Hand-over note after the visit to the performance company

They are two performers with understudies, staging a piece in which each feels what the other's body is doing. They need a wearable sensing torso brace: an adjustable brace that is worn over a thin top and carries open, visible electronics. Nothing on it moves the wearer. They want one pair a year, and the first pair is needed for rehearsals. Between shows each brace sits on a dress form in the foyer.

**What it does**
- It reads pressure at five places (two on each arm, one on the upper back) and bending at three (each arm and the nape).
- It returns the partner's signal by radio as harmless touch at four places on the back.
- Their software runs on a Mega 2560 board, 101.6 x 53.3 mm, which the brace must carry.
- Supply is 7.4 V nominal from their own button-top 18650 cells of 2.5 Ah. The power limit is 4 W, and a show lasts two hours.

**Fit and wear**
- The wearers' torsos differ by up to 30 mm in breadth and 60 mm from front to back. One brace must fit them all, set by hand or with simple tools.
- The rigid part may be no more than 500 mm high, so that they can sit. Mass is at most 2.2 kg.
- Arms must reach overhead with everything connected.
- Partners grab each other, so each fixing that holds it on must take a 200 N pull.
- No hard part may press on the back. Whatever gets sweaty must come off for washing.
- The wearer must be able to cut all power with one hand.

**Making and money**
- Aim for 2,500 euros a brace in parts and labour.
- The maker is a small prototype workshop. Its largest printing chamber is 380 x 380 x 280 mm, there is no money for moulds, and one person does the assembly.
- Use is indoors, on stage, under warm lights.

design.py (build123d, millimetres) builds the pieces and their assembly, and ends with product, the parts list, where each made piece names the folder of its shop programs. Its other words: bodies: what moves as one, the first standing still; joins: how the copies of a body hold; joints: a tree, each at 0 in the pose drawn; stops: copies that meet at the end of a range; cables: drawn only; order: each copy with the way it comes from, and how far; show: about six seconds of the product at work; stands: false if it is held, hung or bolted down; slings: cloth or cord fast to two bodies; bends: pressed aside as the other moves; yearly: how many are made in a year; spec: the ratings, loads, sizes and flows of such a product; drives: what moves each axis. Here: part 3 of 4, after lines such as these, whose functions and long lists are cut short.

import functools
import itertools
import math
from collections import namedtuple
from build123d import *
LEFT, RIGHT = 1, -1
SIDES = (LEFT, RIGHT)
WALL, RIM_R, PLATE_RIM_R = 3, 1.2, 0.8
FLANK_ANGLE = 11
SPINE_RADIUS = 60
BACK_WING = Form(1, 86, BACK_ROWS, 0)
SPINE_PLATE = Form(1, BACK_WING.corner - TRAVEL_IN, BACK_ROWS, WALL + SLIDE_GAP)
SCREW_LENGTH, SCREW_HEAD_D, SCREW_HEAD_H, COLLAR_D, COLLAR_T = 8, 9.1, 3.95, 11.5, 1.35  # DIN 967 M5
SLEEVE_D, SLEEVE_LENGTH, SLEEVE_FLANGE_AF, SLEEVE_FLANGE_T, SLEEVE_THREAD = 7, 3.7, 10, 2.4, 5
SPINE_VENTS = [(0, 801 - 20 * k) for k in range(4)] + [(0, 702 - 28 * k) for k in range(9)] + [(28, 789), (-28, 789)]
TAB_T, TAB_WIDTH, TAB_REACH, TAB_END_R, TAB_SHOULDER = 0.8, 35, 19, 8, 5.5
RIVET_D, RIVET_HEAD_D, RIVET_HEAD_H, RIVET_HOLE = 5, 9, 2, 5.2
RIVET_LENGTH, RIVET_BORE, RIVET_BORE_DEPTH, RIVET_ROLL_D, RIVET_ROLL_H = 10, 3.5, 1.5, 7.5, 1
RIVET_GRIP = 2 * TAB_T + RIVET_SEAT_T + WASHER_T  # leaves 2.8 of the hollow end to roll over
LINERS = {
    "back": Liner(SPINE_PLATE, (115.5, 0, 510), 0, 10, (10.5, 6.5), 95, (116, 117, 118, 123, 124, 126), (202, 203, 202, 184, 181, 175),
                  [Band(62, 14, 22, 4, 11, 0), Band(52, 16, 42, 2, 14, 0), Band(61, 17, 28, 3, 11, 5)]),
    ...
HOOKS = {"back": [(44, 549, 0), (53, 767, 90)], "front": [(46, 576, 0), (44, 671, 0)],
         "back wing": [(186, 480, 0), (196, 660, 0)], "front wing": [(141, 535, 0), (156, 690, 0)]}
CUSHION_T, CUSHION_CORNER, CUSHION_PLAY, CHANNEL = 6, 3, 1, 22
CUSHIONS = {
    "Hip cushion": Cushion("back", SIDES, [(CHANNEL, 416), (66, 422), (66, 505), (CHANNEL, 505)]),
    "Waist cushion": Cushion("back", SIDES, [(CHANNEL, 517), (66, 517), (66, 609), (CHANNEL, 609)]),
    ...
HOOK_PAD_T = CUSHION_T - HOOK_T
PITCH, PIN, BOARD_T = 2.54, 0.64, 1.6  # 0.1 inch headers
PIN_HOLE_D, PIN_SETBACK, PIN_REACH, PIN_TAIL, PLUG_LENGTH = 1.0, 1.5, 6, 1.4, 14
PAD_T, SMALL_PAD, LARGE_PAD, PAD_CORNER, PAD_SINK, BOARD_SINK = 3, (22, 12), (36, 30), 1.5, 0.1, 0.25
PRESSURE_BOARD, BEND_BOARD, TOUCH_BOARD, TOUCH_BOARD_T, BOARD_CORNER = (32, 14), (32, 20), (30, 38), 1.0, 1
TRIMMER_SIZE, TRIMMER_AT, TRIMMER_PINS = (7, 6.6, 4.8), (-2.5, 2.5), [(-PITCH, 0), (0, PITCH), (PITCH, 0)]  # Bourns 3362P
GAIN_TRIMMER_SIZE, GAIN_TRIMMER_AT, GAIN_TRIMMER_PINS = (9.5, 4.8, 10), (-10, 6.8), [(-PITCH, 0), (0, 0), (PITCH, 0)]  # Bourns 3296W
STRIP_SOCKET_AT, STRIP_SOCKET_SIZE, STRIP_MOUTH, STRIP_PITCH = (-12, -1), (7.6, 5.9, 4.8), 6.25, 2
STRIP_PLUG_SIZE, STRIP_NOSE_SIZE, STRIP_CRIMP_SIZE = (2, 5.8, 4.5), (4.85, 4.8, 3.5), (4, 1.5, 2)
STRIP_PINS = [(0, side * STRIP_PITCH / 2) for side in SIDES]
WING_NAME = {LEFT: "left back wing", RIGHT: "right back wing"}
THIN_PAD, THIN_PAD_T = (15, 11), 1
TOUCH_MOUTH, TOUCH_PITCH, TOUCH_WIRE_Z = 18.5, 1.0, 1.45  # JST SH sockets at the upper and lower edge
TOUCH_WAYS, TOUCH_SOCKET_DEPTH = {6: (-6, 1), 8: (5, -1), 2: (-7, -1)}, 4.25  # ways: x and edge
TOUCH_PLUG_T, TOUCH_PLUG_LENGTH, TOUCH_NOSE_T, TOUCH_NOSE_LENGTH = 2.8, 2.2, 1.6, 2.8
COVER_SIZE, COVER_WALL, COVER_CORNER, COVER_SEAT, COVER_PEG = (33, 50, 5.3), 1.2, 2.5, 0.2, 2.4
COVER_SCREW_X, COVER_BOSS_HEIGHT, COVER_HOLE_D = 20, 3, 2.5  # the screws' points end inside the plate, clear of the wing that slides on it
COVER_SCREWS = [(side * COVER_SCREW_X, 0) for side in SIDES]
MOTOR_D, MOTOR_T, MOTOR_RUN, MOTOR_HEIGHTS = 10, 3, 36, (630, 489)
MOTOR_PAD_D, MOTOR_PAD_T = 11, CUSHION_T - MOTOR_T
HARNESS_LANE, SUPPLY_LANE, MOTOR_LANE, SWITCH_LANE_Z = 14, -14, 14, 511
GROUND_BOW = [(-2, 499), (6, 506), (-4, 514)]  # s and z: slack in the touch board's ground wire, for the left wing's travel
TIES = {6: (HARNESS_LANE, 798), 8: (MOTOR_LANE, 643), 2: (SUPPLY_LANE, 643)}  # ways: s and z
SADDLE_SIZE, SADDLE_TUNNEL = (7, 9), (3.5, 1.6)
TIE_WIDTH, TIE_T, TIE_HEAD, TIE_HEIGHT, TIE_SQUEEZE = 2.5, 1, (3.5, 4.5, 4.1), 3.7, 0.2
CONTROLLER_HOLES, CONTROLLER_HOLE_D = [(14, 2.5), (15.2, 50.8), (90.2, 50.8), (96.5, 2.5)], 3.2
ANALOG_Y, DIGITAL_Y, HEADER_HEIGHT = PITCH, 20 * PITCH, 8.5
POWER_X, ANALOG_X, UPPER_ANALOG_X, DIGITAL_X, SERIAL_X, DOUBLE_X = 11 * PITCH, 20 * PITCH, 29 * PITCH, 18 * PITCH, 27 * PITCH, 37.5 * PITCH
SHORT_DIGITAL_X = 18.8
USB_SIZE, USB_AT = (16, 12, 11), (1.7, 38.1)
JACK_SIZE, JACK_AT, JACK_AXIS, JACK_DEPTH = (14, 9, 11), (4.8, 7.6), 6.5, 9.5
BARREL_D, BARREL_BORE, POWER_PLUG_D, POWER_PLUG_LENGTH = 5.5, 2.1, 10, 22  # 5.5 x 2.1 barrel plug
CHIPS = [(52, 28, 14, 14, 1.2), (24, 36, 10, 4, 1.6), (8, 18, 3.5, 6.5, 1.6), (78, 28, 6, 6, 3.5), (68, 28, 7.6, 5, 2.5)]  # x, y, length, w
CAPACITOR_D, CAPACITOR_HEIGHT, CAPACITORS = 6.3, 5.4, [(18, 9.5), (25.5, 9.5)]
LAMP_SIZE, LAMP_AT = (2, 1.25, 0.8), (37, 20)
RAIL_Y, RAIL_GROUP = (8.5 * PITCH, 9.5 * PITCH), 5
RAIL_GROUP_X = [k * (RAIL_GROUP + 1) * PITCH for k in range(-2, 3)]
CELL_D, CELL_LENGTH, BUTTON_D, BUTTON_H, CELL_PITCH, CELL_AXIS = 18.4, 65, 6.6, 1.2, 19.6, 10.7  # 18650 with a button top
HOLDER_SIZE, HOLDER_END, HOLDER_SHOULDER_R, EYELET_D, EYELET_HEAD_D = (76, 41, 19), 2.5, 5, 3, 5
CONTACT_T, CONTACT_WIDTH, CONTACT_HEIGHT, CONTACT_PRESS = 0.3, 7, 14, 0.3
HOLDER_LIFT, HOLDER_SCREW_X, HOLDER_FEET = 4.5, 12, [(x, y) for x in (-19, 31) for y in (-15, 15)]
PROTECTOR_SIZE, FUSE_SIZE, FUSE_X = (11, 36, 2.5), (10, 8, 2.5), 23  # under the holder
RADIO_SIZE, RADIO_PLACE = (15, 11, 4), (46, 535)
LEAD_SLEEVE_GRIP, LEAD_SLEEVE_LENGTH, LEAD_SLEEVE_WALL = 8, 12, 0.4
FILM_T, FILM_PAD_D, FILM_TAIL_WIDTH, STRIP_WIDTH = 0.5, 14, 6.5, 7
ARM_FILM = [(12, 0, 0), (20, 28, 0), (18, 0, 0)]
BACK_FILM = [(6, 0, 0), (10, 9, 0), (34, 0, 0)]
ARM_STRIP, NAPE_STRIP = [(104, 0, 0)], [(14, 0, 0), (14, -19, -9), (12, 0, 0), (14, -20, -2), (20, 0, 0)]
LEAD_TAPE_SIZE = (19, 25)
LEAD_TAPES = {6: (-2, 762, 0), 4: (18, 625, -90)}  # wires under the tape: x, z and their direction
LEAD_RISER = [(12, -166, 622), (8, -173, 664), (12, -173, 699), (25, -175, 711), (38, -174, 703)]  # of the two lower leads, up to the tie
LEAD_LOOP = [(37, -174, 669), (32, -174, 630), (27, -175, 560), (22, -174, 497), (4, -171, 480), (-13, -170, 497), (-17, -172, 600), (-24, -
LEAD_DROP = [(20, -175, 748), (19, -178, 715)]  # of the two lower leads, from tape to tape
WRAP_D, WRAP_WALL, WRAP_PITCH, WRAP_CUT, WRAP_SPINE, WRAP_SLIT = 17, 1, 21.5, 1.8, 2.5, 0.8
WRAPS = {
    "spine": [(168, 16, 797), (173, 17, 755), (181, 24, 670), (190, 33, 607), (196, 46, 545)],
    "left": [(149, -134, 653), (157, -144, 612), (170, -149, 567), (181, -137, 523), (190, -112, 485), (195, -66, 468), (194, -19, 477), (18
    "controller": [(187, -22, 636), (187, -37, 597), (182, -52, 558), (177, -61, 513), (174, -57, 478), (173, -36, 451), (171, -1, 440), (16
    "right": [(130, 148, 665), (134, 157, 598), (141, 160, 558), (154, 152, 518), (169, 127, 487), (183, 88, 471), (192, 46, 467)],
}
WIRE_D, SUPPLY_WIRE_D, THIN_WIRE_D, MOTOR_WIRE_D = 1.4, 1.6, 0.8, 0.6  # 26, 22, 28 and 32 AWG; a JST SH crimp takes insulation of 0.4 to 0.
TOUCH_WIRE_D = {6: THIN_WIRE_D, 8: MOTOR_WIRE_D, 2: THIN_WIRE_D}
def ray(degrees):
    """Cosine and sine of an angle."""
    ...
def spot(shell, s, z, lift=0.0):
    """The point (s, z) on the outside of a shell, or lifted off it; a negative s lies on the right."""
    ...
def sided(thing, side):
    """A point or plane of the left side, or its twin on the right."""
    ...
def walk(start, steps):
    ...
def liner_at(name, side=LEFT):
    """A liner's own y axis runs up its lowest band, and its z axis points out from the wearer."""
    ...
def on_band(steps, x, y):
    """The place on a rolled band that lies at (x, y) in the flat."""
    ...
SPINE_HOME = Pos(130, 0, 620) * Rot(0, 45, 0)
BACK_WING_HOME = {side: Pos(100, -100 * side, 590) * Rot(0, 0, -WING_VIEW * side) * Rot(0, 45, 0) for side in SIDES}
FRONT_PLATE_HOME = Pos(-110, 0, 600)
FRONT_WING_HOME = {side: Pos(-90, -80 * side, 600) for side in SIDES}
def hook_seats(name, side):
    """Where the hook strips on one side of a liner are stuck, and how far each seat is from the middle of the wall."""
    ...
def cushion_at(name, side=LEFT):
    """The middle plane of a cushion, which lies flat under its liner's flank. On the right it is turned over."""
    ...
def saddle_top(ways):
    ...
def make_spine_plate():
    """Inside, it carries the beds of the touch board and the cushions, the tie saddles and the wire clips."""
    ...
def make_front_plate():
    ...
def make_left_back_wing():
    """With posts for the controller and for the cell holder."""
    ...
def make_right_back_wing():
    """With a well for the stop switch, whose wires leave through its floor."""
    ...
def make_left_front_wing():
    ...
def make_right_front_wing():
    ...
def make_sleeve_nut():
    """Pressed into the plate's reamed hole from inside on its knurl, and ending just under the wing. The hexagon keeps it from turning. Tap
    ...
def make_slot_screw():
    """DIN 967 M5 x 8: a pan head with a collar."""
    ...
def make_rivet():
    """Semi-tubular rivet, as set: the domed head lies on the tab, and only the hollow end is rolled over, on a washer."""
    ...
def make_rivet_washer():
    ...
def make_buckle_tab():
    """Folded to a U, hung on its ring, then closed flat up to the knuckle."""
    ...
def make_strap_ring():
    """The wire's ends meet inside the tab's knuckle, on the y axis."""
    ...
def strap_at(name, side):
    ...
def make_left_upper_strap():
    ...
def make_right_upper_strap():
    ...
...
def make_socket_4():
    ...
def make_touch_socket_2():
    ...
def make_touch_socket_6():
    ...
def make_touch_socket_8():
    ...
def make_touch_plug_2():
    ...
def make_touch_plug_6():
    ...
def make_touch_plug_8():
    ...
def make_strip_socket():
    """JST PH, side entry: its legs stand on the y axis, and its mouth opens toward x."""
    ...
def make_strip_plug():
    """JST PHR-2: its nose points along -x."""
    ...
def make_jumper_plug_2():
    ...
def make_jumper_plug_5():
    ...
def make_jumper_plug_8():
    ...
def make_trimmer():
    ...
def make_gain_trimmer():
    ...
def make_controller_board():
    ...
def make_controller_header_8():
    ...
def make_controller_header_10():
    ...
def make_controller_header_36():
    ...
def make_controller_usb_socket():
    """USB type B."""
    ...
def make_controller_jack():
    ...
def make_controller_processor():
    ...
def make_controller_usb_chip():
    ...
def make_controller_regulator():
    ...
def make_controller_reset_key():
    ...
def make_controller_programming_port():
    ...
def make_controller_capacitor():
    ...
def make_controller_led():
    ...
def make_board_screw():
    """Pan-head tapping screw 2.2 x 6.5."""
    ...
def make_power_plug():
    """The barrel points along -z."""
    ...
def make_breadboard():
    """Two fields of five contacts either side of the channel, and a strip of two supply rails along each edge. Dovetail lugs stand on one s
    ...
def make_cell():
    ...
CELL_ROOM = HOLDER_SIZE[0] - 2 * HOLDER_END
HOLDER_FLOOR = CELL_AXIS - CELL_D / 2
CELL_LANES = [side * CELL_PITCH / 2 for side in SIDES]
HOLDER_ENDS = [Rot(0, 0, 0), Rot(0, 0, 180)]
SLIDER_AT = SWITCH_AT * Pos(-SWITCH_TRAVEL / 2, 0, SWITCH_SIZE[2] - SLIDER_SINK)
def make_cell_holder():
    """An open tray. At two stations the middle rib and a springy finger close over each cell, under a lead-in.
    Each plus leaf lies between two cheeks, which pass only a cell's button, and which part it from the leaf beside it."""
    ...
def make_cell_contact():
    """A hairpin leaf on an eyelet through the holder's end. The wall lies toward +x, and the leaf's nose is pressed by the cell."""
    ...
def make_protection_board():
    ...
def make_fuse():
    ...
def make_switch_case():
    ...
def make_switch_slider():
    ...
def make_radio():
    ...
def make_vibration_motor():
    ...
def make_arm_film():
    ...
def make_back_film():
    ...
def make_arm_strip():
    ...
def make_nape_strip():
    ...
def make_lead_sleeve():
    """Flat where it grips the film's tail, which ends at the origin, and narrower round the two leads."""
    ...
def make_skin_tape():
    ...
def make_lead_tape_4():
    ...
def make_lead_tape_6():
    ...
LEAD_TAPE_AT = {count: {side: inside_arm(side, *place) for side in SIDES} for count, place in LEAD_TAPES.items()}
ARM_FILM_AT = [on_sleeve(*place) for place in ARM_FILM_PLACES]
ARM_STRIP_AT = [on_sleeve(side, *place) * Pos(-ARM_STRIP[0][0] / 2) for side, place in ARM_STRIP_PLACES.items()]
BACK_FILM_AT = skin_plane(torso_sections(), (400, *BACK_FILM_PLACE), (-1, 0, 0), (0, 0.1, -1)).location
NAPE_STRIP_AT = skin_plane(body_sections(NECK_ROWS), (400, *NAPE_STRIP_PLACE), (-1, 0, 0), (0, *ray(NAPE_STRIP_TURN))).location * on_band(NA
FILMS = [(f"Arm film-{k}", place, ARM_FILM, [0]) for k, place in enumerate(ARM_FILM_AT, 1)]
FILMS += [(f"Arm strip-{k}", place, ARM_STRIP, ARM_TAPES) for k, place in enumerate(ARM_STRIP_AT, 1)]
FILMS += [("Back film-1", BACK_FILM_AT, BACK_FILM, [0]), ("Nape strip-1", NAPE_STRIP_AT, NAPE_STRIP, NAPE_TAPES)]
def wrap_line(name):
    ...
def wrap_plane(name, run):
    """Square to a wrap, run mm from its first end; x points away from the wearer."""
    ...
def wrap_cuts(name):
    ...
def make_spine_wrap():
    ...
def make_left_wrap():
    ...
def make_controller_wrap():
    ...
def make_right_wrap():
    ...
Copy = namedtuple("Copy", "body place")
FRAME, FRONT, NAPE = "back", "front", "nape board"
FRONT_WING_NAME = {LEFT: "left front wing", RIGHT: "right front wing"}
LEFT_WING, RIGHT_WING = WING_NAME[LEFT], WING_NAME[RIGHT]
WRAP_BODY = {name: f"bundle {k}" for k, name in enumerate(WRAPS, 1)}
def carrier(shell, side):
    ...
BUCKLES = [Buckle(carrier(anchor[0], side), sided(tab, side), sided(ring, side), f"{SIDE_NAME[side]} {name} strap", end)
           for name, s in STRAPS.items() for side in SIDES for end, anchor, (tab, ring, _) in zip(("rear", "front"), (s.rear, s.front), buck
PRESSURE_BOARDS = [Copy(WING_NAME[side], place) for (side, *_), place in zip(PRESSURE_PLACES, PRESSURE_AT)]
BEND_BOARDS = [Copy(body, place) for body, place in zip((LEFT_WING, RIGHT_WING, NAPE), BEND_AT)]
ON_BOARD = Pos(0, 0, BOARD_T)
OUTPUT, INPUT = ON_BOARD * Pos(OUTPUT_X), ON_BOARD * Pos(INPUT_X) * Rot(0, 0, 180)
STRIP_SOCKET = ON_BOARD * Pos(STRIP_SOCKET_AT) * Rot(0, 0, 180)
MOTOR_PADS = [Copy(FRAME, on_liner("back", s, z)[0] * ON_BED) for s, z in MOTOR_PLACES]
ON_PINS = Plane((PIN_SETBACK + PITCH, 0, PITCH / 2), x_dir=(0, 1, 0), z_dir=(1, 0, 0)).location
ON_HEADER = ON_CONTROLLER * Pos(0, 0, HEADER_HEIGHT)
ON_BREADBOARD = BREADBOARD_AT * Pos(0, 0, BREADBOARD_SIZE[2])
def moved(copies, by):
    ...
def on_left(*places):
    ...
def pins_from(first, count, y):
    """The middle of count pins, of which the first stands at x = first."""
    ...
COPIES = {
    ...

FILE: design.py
    "Rivet": [Copy(b.body, b.tab.offset(2 * TAB_T).location) for b in BUCKLES],
    "Rivet washer": [Copy(b.body, b.tab.offset(2 * TAB_T - RIVET_GRIP).location) for b in BUCKLES],
    "Strap ring": [Copy(f"{b.strap.lower()} {b.end} ring", b.ring.location) for b in BUCKLES],
    "Hook strip": [Copy(carrier(LINERS[name].shell, side), place) for name in HOOKS for side in SIDES for place, _ in hook_seats(name, side)],
    "Hook pad": [Copy(carrier(LINERS[name].shell, side), place * Pos(0, 0, -HOOK_PAD_T)) for name in ("back", "front") for side in SIDES for place, _ in hook_seats(name, side)],
    **{name: [Copy(carrier(LINERS[liner_name].shell, side), cushion_at(name, side)) for side in sides] for name, (liner_name, sides, _) in CUSHIONS.items()},
    "Motor pad": MOTOR_PADS,
    "Vibration motor": moved(MOTOR_PADS, Pos(0, 0, MOTOR_PAD_T)),
    "Cable tie": [Copy(FRAME, place) for place in TIE_AT.values()],
    "Lead tie": [Copy(WING_NAME[side], place) for side, place in LEAD_TIE_AT.items()],
    **{f"Lead tape {count}": [Copy(FRAME, place) for place in places.values()] for count, places in LEAD_TAPE_AT.items()},
    "Pressure board": PRESSURE_BOARDS,
    "Bend board": BEND_BOARDS,
    "Small pad": moved(PRESSURE_BOARDS + BEND_BOARDS[:2], BELOW),
    "Thin pad": on_left(RADIO_AT * Pos(0, 0, -THIN_PAD_T), *(UNDER_HOLDER * Pos(x) * Rot(0, 0, 90) for x in (0, FUSE_X))),
    "Large pad": [Copy(RIGHT_WING, BREADBOARD_AT * BELOW)],
    "Trimmer": moved(PRESSURE_BOARDS, ON_BOARD * Pos(TRIMMER_AT)),
    "Gain trimmer": moved(BEND_BOARDS, ON_BOARD * Pos(GAIN_TRIMMER_AT)),
    "Header 2": moved(PRESSURE_BOARDS, INPUT),
    "Header 3": moved(BEND_BOARDS, OUTPUT),
    "Header 4": moved(PRESSURE_BOARDS, OUTPUT),
    "Socket 2": moved(PRESSURE_BOARDS, INPUT * ON_PINS),
    "Socket 3": moved(BEND_BOARDS, OUTPUT * ON_PINS),
    "Socket 4": moved(PRESSURE_BOARDS, OUTPUT * ON_PINS),
    "Strip socket": moved(BEND_BOARDS, STRIP_SOCKET),
    "Strip plug": moved(BEND_BOARDS, STRIP_SOCKET * Pos(STRIP_MOUTH, 0, STRIP_SOCKET_SIZE[2] / 2)),
    "Board screw": on_left(*(ON_CONTROLLER * Pos(hole) for hole in CONTROLLER_HOLES), *(post * Pos(0, 0, HOLDER_FLOOR) for post in HOLDER_POSTS))
    + [Copy(FRAME, COVER_AT * Pos(x, y, COVER_BOSS_HEIGHT + COVER_WALL)) for x, y in COVER_SCREWS],
    "Controller header 8": on_left(*(ON_CONTROLLER * pins_from(x, 8, ANALOG_Y) for x in (POWER_X, ANALOG_X, UPPER_ANALOG_X)),
                                   *(ON_CONTROLLER * pins_from(x, 8, DIGITAL_Y) for x in (DIGITAL_X, SERIAL_X))),
    "Controller capacitor": on_left(*(ON_CONTROLLER * Pos(place) for place in CAPACITORS)),
    "Jumper plug 8": on_left(ON_HEADER * pins_from(ANALOG_X, 8, ANALOG_Y)),
    "Jumper plug 5": [Copy(RIGHT_WING, ON_BREADBOARD * Pos(x, y)) for y in RAIL_Y for x in RAIL_GROUP_X[:2]] + on_left(ON_HEADER * pins_from(UPPER_ANALOG_X, 5, ANALOG_Y)),
    "Jumper plug 2": on_left(ON_HEADER * pins_from(POWER_X + 4 * PITCH, 2, ANALOG_Y), ON_HEADER * pins_from(SERIAL_X + 2 * PITCH, 2, DIGITAL_Y))
    + [Copy(RIGHT_WING, ON_BREADBOARD * Pos(RAIL_GROUP_X[-1] + PITCH, sum(RAIL_Y) / 2) * Rot(0, 0, 90))],
    **{f"Touch {half} {n}": [Copy(FRAME, TOUCH_BOARD_AT * Pos(x, edge * TOUCH_MOUTH, TOUCH_BOARD_T + TOUCH_WIRE_Z) * Rot(-90 * edge, 0, 0))]
       for n, (x, edge) in TOUCH_WAYS.items() for half in ("socket", "plug")},
    "Cell": on_left(*(HOLDER_AT * Pos(-side * CELL_LENGTH / 2, side * CELL_PITCH / 2, CELL_AXIS) * Rot(0, side * 90, 0) for side in SIDES)),
    "Cell contact": on_left(*(HOLDER_AT * end * Pos(CELL_ROOM / 2, y, CELL_AXIS) for end in HOLDER_ENDS for y in CELL_LANES)),
    "Arm film": [Copy(FRAME, place) for place in ARM_FILM_AT],
    "Arm strip": [Copy(FRAME, place) for place in ARM_STRIP_AT],
    "Lead sleeve": [Copy(FRAME, walk(place, steps)) for _, place, steps, _ in FILMS],
    "Skin tape": [Copy(FRAME, place * on_band(steps, run, 0) * Pos(0, 0, -FILM_T / 2)) for _, place, steps, runs in FILMS for run in runs],
}
# One more patch lies under the nape strip's sleeve: it carries the lead and the board that hangs in it, so that they don't bend the strip
COPIES["Skin tape"] += moved(COPIES["Lead sleeve"][-1:], Pos(LEAD_SLEEVE_LENGTH / 2 - LEAD_SLEEVE_GRIP, 0, -WIRE_D / 2 - LEAD_SLEEVE_WALL))
# every pin, with the header that it belongs to
HEADER_PINS = [(f"Header {n}-{k}", Copy(body, place * Pos(0, y))) for n in (2, 3, 4) for k, (body, place) in enumerate(COPIES[f"Header {n}"], 1) for y in row(n)]
COPIES["Header pin"] = [pin for _, pin in HEADER_PINS]
POWER_PLUG_AT = ON_CONTROLLER * Pos(JACK_AT[0] - JACK_SIZE[0] / 2, JACK_AT[1], JACK_AXIS) * Rot(0, -90, 0)


def all_of(name, piece):
    return [place * piece for _, place in COPIES[name]]


if __name__ == "__main__":
    assembly = Compound(children=[
        Location() * make_form_stand(),  # Form stand-1
        Pos(0, 0, TORSO_BASE) * make_form_torso(),  # Form torso-1
        Pos(0, 0, NECK_BASE) * make_form_neck(),  # Form neck-1
        HEAD_AT * make_form_head(),  # Form head-1
        SPINE_HOME * make_spine_plate(),  # Spine plate-1
        BACK_WING_HOME[LEFT] * make_left_back_wing(),  # Left back wing-1
        BACK_WING_HOME[RIGHT] * make_right_back_wing(),  # Right back wing-1
        FRONT_PLATE_HOME * make_front_plate(),  # Front plate-1
        FRONT_WING_HOME[LEFT] * make_left_front_wing(),  # Left front wing-1
        FRONT_WING_HOME[RIGHT] * make_right_front_wing(),  # Right front wing-1
        *all_of("Sleeve nut", make_sleeve_nut()),  # Sleeve nut
        *all_of("Slot screw", make_slot_screw()),  # Slot screw
        *all_of("Buckle tab", make_buckle_tab()),  # Buckle tab
        *all_of("Strap ring", make_strap_ring()),  # Strap ring
        *all_of("Rivet", make_rivet()),  # Rivet
        *all_of("Rivet washer", make_rivet_washer()),  # Rivet washer
        strap_at("upper", LEFT) * make_left_upper_strap(),  # Left upper strap-1
        strap_at("upper", RIGHT) * make_right_upper_strap(),  # Right upper strap-1
        strap_at("middle", LEFT) * make_left_middle_strap(),  # Left middle strap-1
        strap_at("middle", RIGHT) * make_right_middle_strap(),  # Right middle strap-1
        strap_at("lower", LEFT) * make_left_lower_strap(),  # Left lower strap-1
        strap_at("lower", RIGHT) * make_right_lower_strap(),  # Right lower strap-1
        strap_at("shoulder", LEFT) * make_left_shoulder_strap(),  # Left shoulder strap-1
        strap_at("shoulder", RIGHT) * make_right_shoulder_strap(),  # Right shoulder strap-1
        liner_at("back") * make_back_liner(),  # Back liner-1
        liner_at("back wing", LEFT) * make_left_back_liner(),  # Left back liner-1
        liner_at("back wing", RIGHT) * make_right_back_liner(),  # Right back liner-1
        liner_at("front") * make_front_liner(),  # Front liner-1
        liner_at("front wing", LEFT) * make_left_front_liner(),  # Left front liner-1
        liner_at("front wing", RIGHT) * make_right_front_liner(),  # Right front liner-1
        *all_of("Hook strip", make_hook_strip()),  # Hook strip
        *all_of("Hip cushion", make_hip_cushion()),  # Hip cushion
        *all_of("Waist cushion", make_waist_cushion()),  # Waist cushion
        *all_of("Left rib cushion", make_left_rib_cushion()),  # Left rib cushion
        *all_of("Right rib cushion", make_right_rib_cushion()),  # Right rib cushion
        *all_of("Shoulder cushion", make_shoulder_cushion()),  # Shoulder cushion
        *all_of("Belly cushion", make_belly_cushion()),  # Belly cushion
        *all_of("Midriff cushion", make_midriff_cushion()),  # Midriff cushion
        *all_of("Chest cushion", make_chest_cushion()),  # Chest cushion
        *all_of("Hook pad", make_hook_pad()),  # Hook pad
        *all_of("Motor pad", make_motor_pad()),  # Motor pad
        *all_of("Cable tie", make_cable_tie()),  # Cable tie
        *all_of("Vibration motor", make_vibration_motor()),  # Vibration motor
        TOUCH_BOARD_AT * make_touch_board(),  # Touch board-1
        COVER_AT * make_touch_cover(),  # Touch cover-1
        *all_of("Touch socket 2", make_touch_socket_2()),  # Touch socket 2
        *all_of("Touch socket 6", make_touch_socket_6()),  # Touch socket 6
        *all_of("Touch socket 8", make_touch_socket_8()),  # Touch socket 8
        *all_of("Touch plug 2", make_touch_plug_2()),  # Touch plug 2
        *all_of("Touch plug 6", make_touch_plug_6()),  # Touch plug 6
        *all_of("Touch plug 8", make_touch_plug_8()),  # Touch plug 8
        *all_of("Thin pad", make_thin_pad()),  # Thin pad
        *all_of("Small pad", make_small_pad()),  # Small pad
        *all_of("Large pad", make_large_pad()),  # Large pad
        *all_of("Pressure board", make_pressure_board()),  # Pressure board
        *all_of("Bend board", make_bend_board()),  # Bend board
        *all_of("Trimmer", make_trimmer()),  # Trimmer
        *all_of("Gain trimmer", make_gain_trimmer()),  # Gain trimmer
        *all_of("Header 2", make_header_2()),  # Header 2
        *all_of("Header 3", make_header_3()),  # Header 3
        *all_of("Header 4", make_header_4()),  # Header 4
        *all_of("Header pin", make_header_pin()),  # Header pin
        *all_of("Socket 2", make_socket_2()),  # Socket 2
        *all_of("Socket 3", make_socket_3()),  # Socket 3
        *all_of("Socket 4", make_socket_4()),  # Socket 4
        *all_of("Strip socket", make_strip_socket()),  # Strip socket
        *all_of("Strip plug", make_strip_plug()),  # Strip plug
        CONTROLLER_AT * make_controller_board(),  # Controller board-1
        *all_of("Controller header 8", make_controller_header_8()),  # Controller header 8
        ON_CONTROLLER * pins_from(SHORT_DIGITAL_X, 10, DIGITAL_Y) * make_controller_header_10(),  # Controller header 10-1
        ON_CONTROLLER * Pos(DOUBLE_X, 11.5 * PITCH) * Rot(0, 0, 90) * make_controller_header_36(),  # Controller header 36-1
        ON_CONTROLLER * Pos(USB_AT) * make_controller_usb_socket(),  # Controller USB socket-1
        ON_CONTROLLER * Pos(JACK_AT) * make_controller_jack(),  # Controller jack-1
        ON_CONTROLLER * Pos(CHIPS[0][:2]) * make_controller_processor(),  # Controller processor-1
        ON_CONTROLLER * Pos(CHIPS[1][:2]) * make_controller_usb_chip(),  # Controller USB chip-1
        ON_CONTROLLER * Pos(CHIPS[2][:2]) * make_controller_regulator(),  # Controller regulator-1
        ON_CONTROLLER * Pos(CHIPS[3][:2]) * make_controller_reset_key(),  # Controller reset key-1
        ON_CONTROLLER * Pos(CHIPS[4][:2]) * make_controller_programming_port(),  # Controller programming port-1
        *all_of("Controller capacitor", make_controller_capacitor()),  # Controller capacitor
        ON_CONTROLLER * Pos(LAMP_AT) * make_controller_led(),  # Controller LED-1
        *all_of("Board screw", make_board_screw()),  # Board screw
        POWER_PLUG_AT * make_power_plug(),  # Power plug-1
        BREADBOARD_AT * make_breadboard(),  # Breadboard-1
        *all_of("Jumper plug 2", make_jumper_plug_2()),  # Jumper plug 2
        *all_of("Jumper plug 5", make_jumper_plug_5()),  # Jumper plug 5
        *all_of("Jumper plug 8", make_jumper_plug_8()),  # Jumper plug 8
        HOLDER_AT * make_cell_holder(),  # Cell holder-1
        *all_of("Cell contact", make_cell_contact()),  # Cell contact
        PROTECTOR_AT * make_protection_board(),  # Protection board-1
        FUSE_AT * make_fuse(),  # Fuse-1
        SWITCH_AT * make_switch_case(),  # Switch case-1
        SLIDER_AT * make_switch_slider(),  # Switch slider-1
        *all_of("Cell", make_cell()),  # Cell
        RADIO_AT * make_radio(),  # Radio-1
        *all_of("Arm film", make_arm_film()),  # Arm film
        BACK_FILM_AT * make_back_film(),  # Back film-1
        *all_of("Arm strip", make_arm_strip()),  # Arm strip
        NAPE_STRIP_AT * make_nape_strip(),  # Nape strip-1
        *all_of("Lead sleeve", make_lead_sleeve()),  # Lead sleeve
        *all_of("Skin tape", make_skin_tape()),  # Skin tape
        *all_of("Lead tie", make_lead_tie()),  # Lead tie
        *all_of("Lead tape 4", make_lead_tape_4()),  # Lead tape 4
        *all_of("Lead tape 6", make_lead_tape_6()),  # Lead tape 6
        Pos(WRAPS["spine"][0]) * make_spine_wrap(),  # Spine wrap-1
        Pos(WRAPS["left"][0]) * make_left_wrap(),  # Left wrap-1
        Pos(WRAPS["controller"][0]) * make_controller_wrap(),  # Controller wrap-1
        Pos(WRAPS["right"][0]) * make_right_wrap(),  # Right wrap-1
    ])


def made(name, material, finish, **more):
    return {name: {"folder": name.lower().replace(" ", "_"), "material": material, "finish": finish, **more}}


def bought(name, sold_as, finish, grams, **more):
    return {name: {"bought": sold_as, "finish": finish, "grams": grams, **more}}


SILVER, BLACK = "aluminium paint", "black plastic"
DRESS_FORM = "display dress form with head, black top and stand"
MEGA = "Mega 2560 controller board, 7 to 12 V in, 5 V out"
PIN_STRIP = "right-angle pin header 2.54 mm, snapped to length"
HOLDER = "open polarised holder for two button-top 18650 cells, with clip fingers and four separate leaf contacts on sunk eyelets"
SWITCH = "slide switch, on and off, 30 V 2 A"
LINER_NAMES = ["Back liner", "Left back liner", "Right back liner", "Front liner", "Left front liner", "Right front liner"]
PANELS = ["Spine plate", "Left back wing", "Right back wing", "Front plate", "Left front wing", "Right front wing"]
STRAP_NAMES = [b.strap for b in BUCKLES if b.end == "rear"]
WRAP_NAMES = [f"{name.capitalize()} wrap" for name in WRAPS]
PIECES = [
    *(made(name, "PA12", SILVER) for name in PANELS),
    made("Sleeve nut", "brass C360", "brass"),
    made("Buckle tab", "stainless steel 304", SILVER, set=True),
    made("Strap ring", "steel C45", "nickel"),
    *(made(name, "fabric", "#141416 fabric") for name in STRAP_NAMES),
    *(made(name, "foam", "#1c1c1e fabric") for name in LINER_NAMES),
    made("Touch cover", "PA12", "#e8e8e2 plastic"),
    made("Hook strip", "fabric", "black fabric"),
    *(made(name, "foam", "#303030 foam") for name in ("Small pad", "Large pad", "Thin pad", "Hook pad", "Motor pad", *CUSHIONS)),
    *(made(name, "FR4", "#17397a plastic") for name in ("Pressure board", "Bend board", "Touch board")),
    bought("Slot screw", "pan head screw with collar, DIN 967 M5 x 8, A2", "stainless steel", 3, material="stainless steel 304",
           threads=[{"male": True, "d": SLEEVE_THREAD, "pitch": 0.8, "from": [0, 0, 0], "to": [0, 0, -SCREW_LENGTH]}]),
    bought("Rivet", f"semi-tubular rivet {RIVET_D} x {RIVET_LENGTH}, domed head, for a grip of {RIVET_GRIP:.1f}", "aluminium", 0.7, material="aluminium 5052-H32", set=True),
    bought("Rivet washer", "large washer ISO 7093 M5, A2", "stainless steel", 1.5, material="stainless steel 304"),
    {"Board screw": {"bought": "TAPPING 2.2x6.5", "finish": "stainless steel"}},
    {"Cell": {"bought": "CELL 18650", "finish": "#2a6fe0 plastic"}},
    bought("Trimmer", "trimmer 10 k, single turn, 3362P", "#2b62d9 plastic", 0.5),
    bought("Gain trimmer", "trimmer 100 k, 25 turns, 3296W", "#2b62d9 plastic", 0.9),
    *(bought(f"Header {n}", PIN_STRIP, BLACK, 0.02 * n) for n in (2, 3, 4)),
    bought("Header pin", PIN_STRIP, "tin", 0.05, material="brass C260"),
    *(bought(f"Socket {n}", f"crimp socket 2.54 mm, {n} ways", BLACK, 0.15 * n) for n in (2, 3, 4)),

    *(bought(f"Jumper plug {n}", f"crimp plug 2.54 mm, {n} pins", BLACK, 0.15 * n) for n in (2, 5, 8)),
    *(bought(f"Touch {half} {n}", f"JST SH {half} 1 mm, {n} ways", "#ece8dc plastic", 0.02 * n) for n in TOUCH_WAYS for half in ("socket", "plug")),
    *(bought(f"Strip {half}", f"JST PH {half} 2 mm, 2 ways", "#ece8dc plastic", 0.15) for half in ("socket", "plug")),
    *(bought(name, f"nylon cable tie {TIE_WIDTH} x 100, 80 N", BLACK, 0.1, material="PA6", flexible=True) for name in ("Cable tie", "Lead tie")),
    bought("Controller board", MEGA, "#14286e plastic", 19),
    bought("Controller header 8", MEGA, BLACK, 0.7),
    bought("Controller header 10", MEGA, BLACK, 0.9),
    bought("Controller header 36", MEGA, BLACK, 3),
    bought("Controller USB socket", MEGA, "nickel", 3.5),
    bought("Controller jack", MEGA, BLACK, 1.8),
    bought("Controller processor", MEGA, BLACK, 0.6),
    *(bought(f"Controller {part}", MEGA, BLACK, 0.2) for part in ("USB chip", "regulator", "reset key", "programming port")),
    bought("Controller capacitor", MEGA, "aluminium", 0.3),
    bought("Controller LED", MEGA, "#ff2020 plastic", 0.01),
    bought("Power plug", "barrel plug 5.5 x 2.1, 2 A", BLACK, 4),
    bought("Breadboard", "solderless breadboard, 400 contacts", "#e8e8df plastic", 38),
    bought("Cell holder", HOLDER, BLACK, 17, material="ABS"),
    bought("Cell contact", HOLDER, "nickel", 0.5, material="spring steel", flexible=True),
    bought("Protection board", "protection board for two lithium cells in series, 3 A, with thermistor", "#1e6a3c plastic", 2),
    bought("Fuse", "resettable fuse 16 V, holds 0.75 A, trips at 1.5 A, breaks 40 A", "#d8b030 plastic", 0.4),
    bought("Switch case", SWITCH, "nickel", 1.5),
    bought("Switch slider", SWITCH, BLACK, 0.2),
    bought("Radio", "serial radio module 2.4 GHz, 5 V 40 mA", BLACK, 1.5),
    bought("Vibration motor", "coin vibration motor 10 x 3, 3 V 80 mA", "nickel", 1),
    bought("Arm film", "film pressure sensor, 14 mm, with tail", "#dfe6e0 plastic", 0.3, material="PET", flexible=True),
    bought("Back film", "film pressure sensor, 14 mm, with tail", "#b9c2b6 plastic", 0.3, material="PET", flexible=True),
    bought("Arm strip", "film bend sensor, 104 mm, 10 k", "#d8d8cc plastic", 0.5, material="PET", flexible=True),
    bought("Nape strip", "film bend sensor, 74 mm, 25 k", "#b5b39a plastic", 0.3, material="PET", flexible=True),
    bought("Lead sleeve", f"clear PVC heat-shrink sleeve, cut to {LEAD_SLEEVE_LENGTH} mm", "#e4e6e2 plastic", 0.1, material="PVC", flexible=True),
    bought("Skin tape", "double-sided medical skin tape, 12 x 6 patch", "clear", 0.02, material="PET", flexible=True),
    *(bought(f"Lead tape {count}", f"clear medical tape {LEAD_TAPE_SIZE[0]} mm, cut to length", "clear", 0.2, material="PET", flexible=True) for count in LEAD_TAPES),
    *(bought(name, f"slit cable wrap 15 mm, cut to {wrap_line(key).length:.0f} mm", "#707175 plastic", round(wrap_line(key).length / 22), material="HDPE", flexible=True)
      for name, key in zip(WRAP_NAMES, WRAPS)),
    bought("Form stand", DRESS_FORM, "chrome", 3000, prop=True),
    bought("Form torso", DRESS_FORM, "#18181a fabric", 2400, material="foam", prop=True),
    bought("Form neck", DRESS_FORM, "#dcd8c6 fabric", 100, material="foam", prop=True),
    bought("Form head", DRESS_FORM, "chrome", 500, prop=True),
]


# Supply rails
#   7.0 to 8.4 V, up to 0.35 A: two 18650 cells, joined in series through the fuse -> protection board, both under the holder -> switch on the right flank
#     -> barrel plug of the controller, and supply plug of the touch board. The switch is the stop: it cuts everything, the vibration motors too.
#   5 V, 0.17 A: the controller's regulator, for itself, the radio and the sensor boards only. It sheds 0.45 W on full cells, and holds 5 V down to 6.8 V.
#     One pair goes through the controller wrap to the breadboard's rails, and one pair from there to each sensor board.
#   3 V, up to 0.32 A: the step-down converter on the touch board, straight from the cells, for the four vibration motors. It sheds 0.12 W with all four on,
#     and shuts off below 7.0 V.
# Sensors, outputs and their cables
#   five pressure films -> pressure boards -> A0 to A4, and three bend strips -> bend boards -> A5 to A7, through their own wrap and the controller wrap
#   A8 to A11 -> controller wrap, spine wrap, over the top of the spine plate -> touch board -> four motors; pull-downs stop them at reset
#   half the cells' voltage, from the touch board -> A12 by the same way: the controller warns at 7.2 V, and ends the session at 7.0 V
#   serial port -> controller wrap -> radio, which links the brace to its partner
RED, BROWN, ORANGE, YELLOW, GREEN, BLUE, VIOLET, WHITE, GREY, DARK = (
    f"{colour} plastic" for colour in ("#c8231e", "#5a3220", "#e8861c", "#e8c832", "#1e8a56", "#1f64b4", "#6a4aa8", "#e6e6e2", "#8c8c8c", "#161616"))
CABLES = []


def station(body, place, x=0.0, y=0.0, z=0.0, way=(0, 0, 1)):
    """A point of a wire and its direction, both given on a placed piece."""
    point = (place * Pos(x, y, z)).position
    return body, point, (place * Pos(Vector(x, y, z) + Vector(way))).position - point


def out_of(name, number, pin, count):
    """A wire leaves its contact in a plug."""
    body, place = COPIES[name][number]
    return [station(body, place, row(count)[pin], 0, z) for z in (PIN_REACH, PLUG_LENGTH)]


def out_of_touch_plug(pin, count):
    """A wire leaves its plug, and then the cover through the slit of its stop."""
    place, x = COPIES[f"Touch plug {count}"][0].place, (pin - (count - 1) / 2) * TOUCH_PITCH
    return [station(FRAME, place, x, 0, z) for z in (TOUCH_PLUG_LENGTH, COVER_SIZE[1] / 2 - TOUCH_MOUTH + 1)]


def lining(*places, height, shell=SPINE_PLATE, body=FRAME):
    """Along the inside of a panel, through points (s, z)."""
    return free(*(spot(shell, s, z, -WALL - height) for s, z in places), body=body)


def free(*points, shift=(0, 0, 0), body=FRAME):
    return [(body, Vector(point) + Vector(shift), None) for point in points]


def back(stations):
    return [(body, point, None if way is None else -way) for body, point, way in stations[::-1]]


def inside(name, lane, start=0.0, end=None):
    """Along a wrap, in one of seventeen lanes."""
    end = wrap_line(name).length if end is None else end
    radius, turn = (4.6, 360 * lane / 11) if lane < 11 else (2 if lane < 16 else 0, 72 * lane)
    cos, sin = ray(turn)
    count = max(1, round((end - start) / 30))
    return [station(WRAP_BODY[name], wrap_plane(name, start + (end - start) * k / count).location, radius * cos, radius * sin) for k in range(count + 1)]


def through_cut(name, cut, turn, offset=0.0):
    """Out of a wrap, through one of its cuts."""
    place = wrap_plane(name, wrap_cuts(name)[cut]).location * Rot(0, 0, turn)
    return [station(WRAP_BODY[name], place, reach, offset, way=(1, 0, 0)) for reach in (WRAP_D / 2 - 3, WRAP_D / 2 + 2)]


def wire(colour, *runs, d=WIRE_D):
    stations = [s for run in runs for s in run]
    through = []
    for k, (body, point, way) in enumerate(stations):
        if way is None:
            way = (point - stations[k - 1][1]).normalized() + (stations[k + 1][1] - point).normalized()
        through.append([body, [round(v, 2) for v in point], [round(v, 3) for v in way.normalized()]])
    CABLES.append({"d": d, "finish": colour, "through": through})


def to_rail(rail, contact):
    """Into the breadboard: rail 0 is 5 V and rail 1 is ground."""
    group, pin = divmod(contact, RAIL_GROUP)
    return back(out_of("Jumper plug 5", 2 * rail + group, pin, RAIL_GROUP))


def to_analog(pin):
    """From the breadboard end of the controller wrap up to an analogue pin."""
    plug_end = out_of("Jumper plug 8", 0, pin, 8) if pin < 8 else out_of("Jumper plug 5", 4, pin - 8, 5)
    return back(inside("controller", pin if pin < 12 else 16)) + back(plug_end)


def film_end(place, steps, lead):
    """Through the sleeve, onto the film's tail."""
    return [station(FRAME, walk(place, steps), x, (lead - 0.5) * PITCH, way=(-1, 0, 0)) for x in (LEAD_SLEEVE_LENGTH - LEAD_SLEEVE_GRIP, 0)]


def out_of_strip_plug(number, lead):
    body, place = COPIES["Strip plug"][number]
    return [station(body, place, STRIP_PLUG_SIZE[0] - depth, STRIP_PINS[lead][1], way=(1, 0, 0)) for depth in (STRIP_CRIMP_SIZE[0], 0)]


def abreast(ways, pin):
    """How far a wire of a touch plug lies to the left of the middle of its row, where they run side by side."""
    return (pin - (ways - 1) / 2) * (TOUCH_WIRE_D[ways] + 0.1)


def under_tie(ways, pin):
    """Down over a saddle."""
    side, height = LEFT if TIES[ways][0] > 0 else RIGHT, (saddle_top(ways) + TIE_HEIGHT) / 2
    return [station(FRAME, TIE_AT[ways], side * abreast(ways, pin), side * end * SADDLE_SIZE[1] / 2, height, (0, -side, 0)) for end in (1, -1)]


# Each board's three wires: socket, its number and pins, way to the wrap, wrap, first lane, colours of 5 V, ground and signal
PRESSURE_PINS, BEND_PINS = ("Socket 4", 4, (0, 1, 3)), ("Socket 3", 3, (0, 1, 2))
CHANNELS = [
    (PRESSURE_PINS, 0, [(137, -109, 666)], "left", 0, (ORANGE, GREEN, YELLOW)),
    (PRESSURE_PINS, 1, [(139, -116, 665)], "left", 3, (GREY, DARK, WHITE)),
    (PRESSURE_PINS, 2, [(144, 104, 668)], "right", 0, (RED, BROWN, ORANGE)),
    (PRESSURE_PINS, 3, [(138, 116, 665), (134, 138, 677)], "right", 3, (VIOLET, GREY, WHITE)),
    (PRESSURE_PINS, 4, [(156, 57, 717), (169, 46, 711)], "spine", 0, (ORANGE, BROWN, YELLOW)),
    (BEND_PINS, 0, [(127, -114, 656), (140, -127, 668)], "left", 6, (RED, DARK, BLUE)),
    (BEND_PINS, 1, [(116, 130, 660), (122, 142, 677)], "right", 6, (WHITE, GREEN, VIOLET)),
    (BEND_PINS, 2, [(163, 11, 820)], "spine", 3, (YELLOW, GREY, GREEN)),
]
# From the far end of each wrap, the ways to the breadboard's rails and into the controller wrap
TO_RAILS = {"left": [(180, 36, 527)], "right": [(196, 33, 474), (197, 42, 500), (188, 42, 526)], "spine": [(193, 42, 530)], "controller": [(163, 52, 530), (175, 38, 535)]}
TO_CONTROLLER = {"left": [(173, 43, 529)], "right": [(194, 34, 475), (188, 46, 500), (174, 54, 529)], "spine": [(190, 50, 531), (170, 55, 531)]}
SPINE_ENTRY = 3  # the cut by which the wires of the upper right board enter the spine wrap
RADIO_EXIT = 6


def spread(k):
    """Loose wires lie a little apart."""
    return Vector(k % 3 - 1, (k // 3) % 3 - 1, k % 2 - 0.5) * WIRE_D


for channel, ((socket, count, pins), number, way_in, name, first_lane, colours) in enumerate(CHANNELS):
    for k, (pin, colour) in enumerate(zip(pins, colours)):
        lane = first_lane + k
        start = out_of(socket, number, pin, count) + free(*way_in, shift=spread(lane))
        if channel == 4:
            start += back(through_cut(name, SPINE_ENTRY, -70, (k - 1) * 1.6)) + inside(name, lane, wrap_cuts(name)[SPINE_ENTRY] + WRAP_PITCH)
        else:
            start += inside(name, lane)
        if k < 2:
            wire(colour, start, free(*TO_RAILS[name], shift=spread(lane)), to_rail(k, channel))
        else:
            wire(colour, start, free(*TO_CONTROLLER[name], shift=spread(lane)), to_analog(channel))

# The touch board's six wires go through a clip, under their tie and over the top of the spine plate: the cells' voltage, ground and four outputs
for k, colour in enumerate((RED, DARK, WHITE, GREY, WHITE, GREY)):
    lane = HARNESS_LANE + abreast(6, k)
    start = out_of_touch_plug(k, 6) + lining((lane + 12, 726 + k / 2), height=4.4) + lining((lane, 746), (lane, 764), height=1.2) + back(under_tie(6, k)) + lining((lane, 813), height=2.4)
    start += free((156, -9, 822), (165, 3, 818), shift=(0, (2.5 - k) * TOUCH_PITCH, 0)) + inside("spine", 6 + k)
    if k == 1:
        wire(colour, start, free(*TO_RAILS["spine"], shift=spread(6 + k)), to_rail(k, 8), d=THIN_WIRE_D)
    else:
        wire(colour, start, free(*TO_CONTROLLER["spine"], shift=spread(6 + k)), to_analog(6 + k if k else 12), d=THIN_WIRE_D)
# Four pairs go under their tie, down the channel and through a cushion's keyhole to the motors
for number, ((s, z), (_, place)) in enumerate(zip(MOTOR_PLACES, COPIES["Vibration motor"])):
    for k, colour in enumerate((RED, BLUE)):
        pin = 7 - 2 * number - k
        aside = abreast(8, pin)
        to_tie = lining((40 + aside / 2, 655 - aside), (23 + aside / 2, 655 - aside), height=2.6)
        down = [] if z == MOTOR_HEIGHTS[0] else lining(*((MOTOR_LANE + aside, at) for at in (622, 605, 570, 530, z + 12)), height=1.2)
        across = lining((CHANNEL, z + 0.5 - k), height=4) if s > 0 else lining((3, z + 1 - aside / 2), (SUPPLY_LANE, z + k - 0.5), height=5.5)
        wire(colour, out_of_touch_plug(pin, 8), to_tie, under_tie(8, pin), down, across, [station(FRAME, place, -MOTOR_D / 2, 0.5 - k, MOTOR_T / 2, (1, 0, 0))], d=MOTOR_WIRE_D)

# 5 V from the controller to the rails, and the radio's four wires
for k, colour in enumerate((RED, DARK)):
    wire(colour, out_of("Jumper plug 2", 0, k, 2), free((176, -36, 632), (180, -35, 648), shift=(0, -2 * k, 2 * k)), inside("controller", 12 + k),
         free((166, 50, 540), (170, 32, 566), shift=spread(k)), back(out_of("Jumper plug 2", 2, k, 2)))
for k, colour in enumerate((YELLOW, ORANGE, RED, BROWN)):
    cut = wrap_cuts("controller")[RADIO_EXIT]
    tail = through_cut("controller", RADIO_EXIT, 80, (k - 1.5) * 1.6) + free((160, -79, 500), (143, -76, 524), shift=spread(k))
    tail += [station(LEFT_WING, RADIO_AT, RADIO_SIZE[0] / 2, row(4)[k], RADIO_SIZE[2] / 2, way=(-1, 0, 0))]
    if k < 2:
        wire(colour, out_of("Jumper plug 2", 1, k, 2), free((180, -52, 662), shift=spread(k)), inside("controller", 14 + k, 0, cut - WRAP_PITCH), tail)
    else:
        wire(colour, back(to_rail(k - 2, 9)), back(free(*TO_RAILS["controller"], shift=spread(k))), back(inside("controller", 12 + k, cut + WRAP_PITCH)), tail)


def at_holder(x, y, z, way):
    return [station(LEFT_WING, HOLDER_AT, x, y, z, way)]


def from_contact(end, y):
    """From the foot of a leaf down through the holder's floor, and inward under it."""
    foot, drop = (CELL_ROOM - SUPPLY_WIRE_D) / 2 - CONTACT_T, CELL_AXIS - CONTACT_HEIGHT / 2
    return at_holder(end * foot, y, drop, (0, 0, -1)) + at_holder(end * (foot - drop + WIRE_LEVEL), y, WIRE_LEVEL, (-end, 0, 0))


def to_spine(lane):
    """From under the holder, through the spine plate's lowest vent, to its inside."""
    vent = sided(spot(SPINE_PLATE, *SUPPLY_VENT), 0) + Vector(-SPINE_RADIUS * (1 / ray(FLANK_ANGLE)[0] - 1) - WALL / 2, 0, lane * SUPPLY_WIRE_D)
    return at_holder(-HOLDER_SIZE[0] / 2 + 8, 2 - lane * SUPPLY_WIRE_D * 1.1, WIRE_LEVEL, (-1, 0, 0)) + [(FRAME, vent, Vector(-1, 0.3, 0))]


def to_switch(lane, terminal):
    """Between two cushions across the right half of the spine plate and, with slack for the wing's travel, up into the switch."""
    z = SWITCH_LANE_Z + lane * SUPPLY_WIRE_D * 1.1
    run = lining((-28, z), (-44, z), (-66, z), height=1.2)
    run += lining(*((-s, at + 2 * lane) for s, at in ((78, 504), (89, 496))), height=3, shell=BACK_WING, body=RIGHT_WING)
    run += lining(*((-s, at + 2 * lane) for s, at in ((101, 508), (116, 521), (140, 528), (169, 528))), height=1.8, shell=BACK_WING, body=RIGHT_WING)
    return run + [station(RIGHT_WING, SWITCH_AT, terminal, lane * 1.6, 0, (0.6, 0, 1))]


def up_channel(lane):
    """A slack bow from the vent to the switch's lane."""
    return lining((-9 + lane, 481 + 1.5 * lane), (-13 + 2 * lane, 492), (-17 + 1.5 * lane, 505 + lane), height=3.2)


def to_power_plug(side):
    return free((132, -87, 512), (146, -70, 524), (146, -39, 545), shift=(0, -side, -side / 2), body=LEFT_WING) + [station(LEFT_WING, POWER_PLUG_AT, 0, side, POWER_PLUG_LENGTH, way=(0, 0, -1))]


# The fuse joins the two leaves at the holder's outer end, so it lies in any short across the pack. The pack's plus and minus, at the inner end,
# and its middle go to the protection board, whose plus goes through the switch
SUPPLY_VENT = min(SPINE_VENTS, key=lambda vent: vent[1])
WIRE_LEVEL, PROTECTOR_EDGE = PAD_SINK - THIN_PAD_T - PROTECTOR_SIZE[2] / 2, PROTECTOR_SIZE[0] / 2
for side, y, colour in zip(SIDES, CELL_LANES, (DARK, RED)):
    wire(WHITE, from_contact(1, y), at_holder(FUSE_X, side * FUSE_SIZE[1] / 2, WIRE_LEVEL, (0, -side, 0)), d=SUPPLY_WIRE_D)
    wire(colour, from_contact(-1, y), at_holder(-PROTECTOR_EDGE, y, WIRE_LEVEL, (1, 0, 0)), d=SUPPLY_WIRE_D)
wire(WHITE, at_holder(PROTECTOR_EDGE, 5, WIRE_LEVEL, (1, 0, 0)), at_holder(HOLDER_SCREW_X + 1, 4.6, WIRE_LEVEL, (1, -0.2, 0)), at_holder(FUSE_X - FUSE_SIZE[0] / 2, 3, WIRE_LEVEL, (1, -0.3, 0)), d=SUPPLY_WIRE_D)
wire(RED, *(at_holder(x, 4.5, WIRE_LEVEL, (-1, 0, 0)) for x in (-PROTECTOR_EDGE, -14)), to_spine(-1), up_channel(-1), to_switch(-1, -2), d=SUPPLY_WIRE_D)
wire(RED, back(to_spine(0) + up_channel(0) + to_switch(0, 2)), at_holder(-19, -4, WIRE_LEVEL - 1.4, (1, -1, 0)), at_holder(-13, -13, WIRE_LEVEL - 1.4, (0.6, -1, 0)),
     *(at_holder(x, -21, WIRE_LEVEL, (1, 0, 0)) for x in (0, 32)), to_power_plug(RIGHT), d=SUPPLY_WIRE_D)
wire(DARK, at_holder(PROTECTOR_EDGE, -15, WIRE_LEVEL, (1, 0, 0)), *(at_holder(x, -19.2, WIRE_LEVEL, (1, 0, 0)) for x in (24, 33)), to_power_plug(LEFT), d=SUPPLY_WIRE_D)
for k, (colour, start) in enumerate(((RED, back(to_switch(1, 2))),
                                     (DARK, [point for x in (-PROTECTOR_EDGE, -14) for point in at_holder(x, -6.5, WIRE_LEVEL, (-1, 0, 0))] + to_spine(1) + up_channel(1)[:2] + lining(*GROUND_BOW, height=3.2)))):
    aside = abreast(2, k)
    wire(colour, start, lining(*((SUPPLY_LANE + aside, at) for at in (524, 536, 570, 605, 622)), height=1.2), back(under_tie(2, k)),
         lining((-4, 659 - aside), (28, 661 - aside), height=2.6), back(out_of_touch_plug(k, 2)), d=THIN_WIRE_D)


def under_arm(points, side, aside, body=FRAME):
    """One wire of a flat run between arm and flank, aside of the run's middle line."""
    line = [Vector(point) for point in points]
    ways = [(here - last).normalized() for last, here in itertools.pairwise(line)]
    normals = [(before + after).cross(Vector(0, 1, 0)).normalized() for before, after in zip(ways[:1] + ways, ways + ways[-1:])]
    return free(*(sided(point + normal * aside, side) for point, normal in zip(line, normals)), body=body)


def service_loop(side, pair, lead):
    """Down under the wing's tie, round the loop and under the tapes. The two lower leads first rise to the tie, and then go down the arm."""
    aside = (2 * pair + lead - 0.5) * WIRE_D
    taped = lambda count, lane: [station(FRAME, LEAD_TAPE_AT[count][side], end * LEAD_TAPE_SIZE[0] / 2, -side * lane, way=(1, 0, 0)) for end in (-1, 0, 1)]
    run = [station(WING_NAME[side], LEAD_TIE_AT[side], aside, side * end * TIE_WIDTH, WIRE_D * (1 - TIE_SQUEEZE) / 2, (0, -side, 0)) for end in (1, -1)]
    run += under_arm(LEAD_LOOP, side, aside, WING_NAME[side]) + taped(6, aside)
    return run if pair == UPPER_PAIR else under_arm(LEAD_RISER, side, aside, WING_NAME[side]) + run + under_arm(LEAD_DROP, side, aside) + taped(4, aside + WIRE_D)


# The sensors' leads: each unplugs at its board. Those to the arms are fine-stranded pairs, and turn in behind the arm for their service loop
UPPER_PAIR, LOWER_PAIR, STRIP_PAIR = 1, 0, -1  # as they lie side by side in the loop
for k in range(2):
    apart = (0, 0, (k - 0.5) * WIRE_D * 1.1)
    across = ((k - 0.5) * WIRE_D, (k - 0.5) * WIRE_D, 0)
    wire((RED, WHITE)[k], out_of("Socket 2", 0, k, 2), free((131, -131, 759), (116, -168, 771), (95, -184, 775), (66, -174, 774), shift=apart),
         free((50, -174, 752), (44, -174, 705), shift=across, body=LEFT_WING), service_loop(LEFT, UPPER_PAIR, k),
         free((40, -172, 771), (70, -178, 775), (88, -191, 775), (87, -210, 772), (76, -226, 767), shift=apart), film_end(ARM_FILM_AT[0], ARM_FILM, k))
    wire((ORANGE, YELLOW)[k], out_of("Socket 2", 1, k, 2), free((88, -176, 700), (93, -184, 672), (108, -198, 628), (107, -207, 594), shift=across), free((85, -196, 588), (32, -166, 594), shift=apart),
         service_loop(LEFT, LOWER_PAIR, k), free((34, -180, 593), (68, -182, 588), (84, -202, 588), (85, -229, 591), shift=apart), film_end(ARM_FILM_AT[1], ARM_FILM, k))
    wire((GREY, WHITE)[k], out_of("Socket 2", 2, k, 2), free((126, 132, 762), (108, 160, 770), (70, 169, 766), shift=apart),
         free((50, 174, 748), (44, 174, 705), shift=across, body=RIGHT_WING), service_loop(RIGHT, UPPER_PAIR, k),
         free((40, 172, 764), (80, 176, 768), (99, 189, 785), (93, 214, 802), (68, 236, 810), shift=apart), film_end(ARM_FILM_AT[3], ARM_FILM, k))
    wire((ORANGE, YELLOW)[k], out_of("Socket 2", 3, k, 2), free((90, 176, 700), (95, 188, 660), (96, 192, 600), shift=across), free((82, 181, 575), (34, 169, 576), shift=apart),
         service_loop(RIGHT, LOWER_PAIR, k), free((30, 179, 578), (68, 179, 573), (89, 197, 574), (82, 224, 576), shift=apart), film_end(ARM_FILM_AT[2], ARM_FILM, k))
    wire((BLUE, GREEN)[k], out_of("Socket 2", 4, k, 2), free((160, 49, 803), (162, 26, 814), (158, 10, 838), (152, 7, 870), shift=across), film_end(BACK_FILM_AT, BACK_FILM, k))
    wire(RED, out_of_strip_plug(0, k), free((102, -152, 577), (93, -180, 567), (75, -186, 561), (32, -167, 566), shift=apart),
         service_loop(LEFT, STRIP_PAIR, k), free((28, -182, 573), (60, -181, 561), (77, -193, 561), (73, -217, 561), (46, -238, 572), (21, -231, 604), shift=apart), film_end(ARM_STRIP_AT[0], ARM_STRIP, k))
    wire(RED, out_of_strip_plug(1, k), free((105, 150, 578), (94, 172, 574), (66, 170, 571), (30, 165, 573), shift=apart),
         service_loop(RIGHT, STRIP_PAIR, k), free((27, 179, 575), (68, 179, 570), (88, 194, 570), (80, 214, 566), (46, 228, 570), (18, 222, 604), shift=apart), film_end(ARM_STRIP_AT[1], ARM_STRIP, k))
    wire(RED, out_of_strip_plug(2, k), free((152, -66, 872), (140, -71, 912), (124, -64, 965), (111, -49, 1005), (96, -47, 1023), shift=across), film_end(NAPE_STRIP_AT, NAPE_STRIP, k))


def names(piece, body=None):
    return [f"{piece}-{k + 1}" for k, copy in enumerate(COPIES[piece]) if body in (None, copy.body)]


def one(*pieces):
    return [f"{piece}-1" for piece in pieces]


def riding(body):
    return [name for piece in COPIES for name in names(piece, body)]


def direction(place, way=(0, 0, 1)):
    return [round(v, 4) for v in station(FRAME, place, way=way)[2]]


def put(copies, place, travel=20, way=(0, 0, 1)):
    return {"put": copies, "from": direction(place, way), "travel": travel}


def put_each(piece, body, travel=20, way=(0, 0, 1)):
    return [put([f"{piece}-{k + 1}"], place, travel, way) for k, (on, place) in enumerate(COPIES[piece]) if on == body]


def pins_of(header):
    return [pin for pin, (owner, _) in zip(names("Header pin"), HEADER_PINS) if owner == header]


CONTROLLER_PARTS = one(*(f"Controller {part}" for part in ("board", "header 10", "header 36", "USB socket", "jack", "processor", "USB chip", "regulator", "reset key", "programming port", "LED")))
CONTROLLER_PARTS += names("Controller header 8") + names("Controller capacitor")
HOLDER_PARTS = one("Cell holder") + names("Cell contact")
FORM_PARTS = one("Form stand", "Form torso", "Form neck", "Form head")
PANEL_OF = dict(zip((FRAME, LEFT_WING, RIGHT_WING, FRONT, *FRONT_WING_NAME.values()), one(*PANELS)))
LINER_OF = dict(zip(PANEL_OF, one(*LINER_NAMES)))
RING_BODIES = [body for body, _ in COPIES["Strap ring"]]

BODIES = {body: [panel, LINER_OF[body]] + riding(body) for body, panel in PANEL_OF.items()} | {body: riding(body) for body in (*RING_BODIES, NAPE)}
BODIES |= {body: one(name) for body, name in zip(WRAP_BODY.values(), WRAP_NAMES)} | {"switch": one("Switch slider")}
BODIES[LEFT_WING] += CONTROLLER_PARTS + HOLDER_PARTS + one("Protection board", "Fuse", "Power plug", "Radio")
BODIES[RIGHT_WING] += one("Breadboard", "Switch case")
BODIES = {body: list(dict.fromkeys(copies)) for body, copies in BODIES.items()}

# Each sensor board with its pad, trimmer, headers and sockets
MODULES = [(copy, f"Pressure board-{k}", f"Small pad-{k}", f"Trimmer-{k}", [(f"Header {n}-{k}", f"Socket {n}-{k}", way) for n, way in ((4, 1), (2, -1))])
           for k, copy in enumerate(PRESSURE_BOARDS, 1)]
MODULES += [(copy, f"Bend board-{k}", None if copy.body == NAPE else f"Small pad-{len(PRESSURE_BOARDS) + k}", f"Gain trimmer-{k}", [(f"Header 3-{k}", f"Socket 3-{k}", 1)])
            for k, copy in enumerate(BEND_BOARDS, 1)]
RADIO_PAD, PROTECTOR_PAD, FUSE_PAD = names("Thin pad")
HOOK_PAD_OF = dict(zip(names("Hook strip"), names("Hook pad")))
STRIP_CONNECTORS = dict(zip(names("Bend board"), zip(names("Strip socket"), names("Strip plug"))))
# what is stuck on by a pad: unit, pad, what it is stuck to
STUCK = [(motor, pad, PANEL_OF[FRAME]) for motor, pad in zip(names("Vibration motor"), names("Motor pad"))]
STUCK += [("Radio-1", RADIO_PAD, PANEL_OF[LEFT_WING]), ("Breadboard-1", "Large pad-1", PANEL_OF[RIGHT_WING]), ("Protection board-1", PROTECTOR_PAD, "Cell holder-1"), ("Fuse-1", FUSE_PAD, "Cell holder-1")]
TAPES = list(zip(names("Skin tape"), [film for film, _, _, runs in FILMS for _ in runs] + names("Lead sleeve")[-1:]))
CONTROLLER_SCREWS, HOLDER_SCREWS = names("Board screw")[: len(CONTROLLER_HOLES)], names("Board screw", LEFT_WING)[len(CONTROLLER_HOLES) :]

JOINS = [[nut, PANEL_OF[body], "press"] for body in (FRAME, FRONT) for nut in names("Sleeve nut", body)]
for (body, _), board, pad, pot, connectors in MODULES:
    JOINS += [[pad, PANEL_OF[body], "glue"], [board, pad, "glue"]] if pad else []
    JOINS += [[pot, board, "solder"]]
    JOINS += [[pin, other, how] for header, socket, _ in connectors for pin in pins_of(header) for other, how in ((header, "press"), (board, "solder"), (socket, "press"))]
JOINS += [[pad, other, "glue"] for unit, pad, base in STUCK for other in (unit, base)] + [["Switch case-1", PANEL_OF[RIGHT_WING], "glue"]]
JOINS += [[tape, film, "glue"] for tape, film in TAPES] + [[sleeve, film, "glue"] for sleeve, (film, *_) in zip(names("Lead sleeve"), FILMS)]
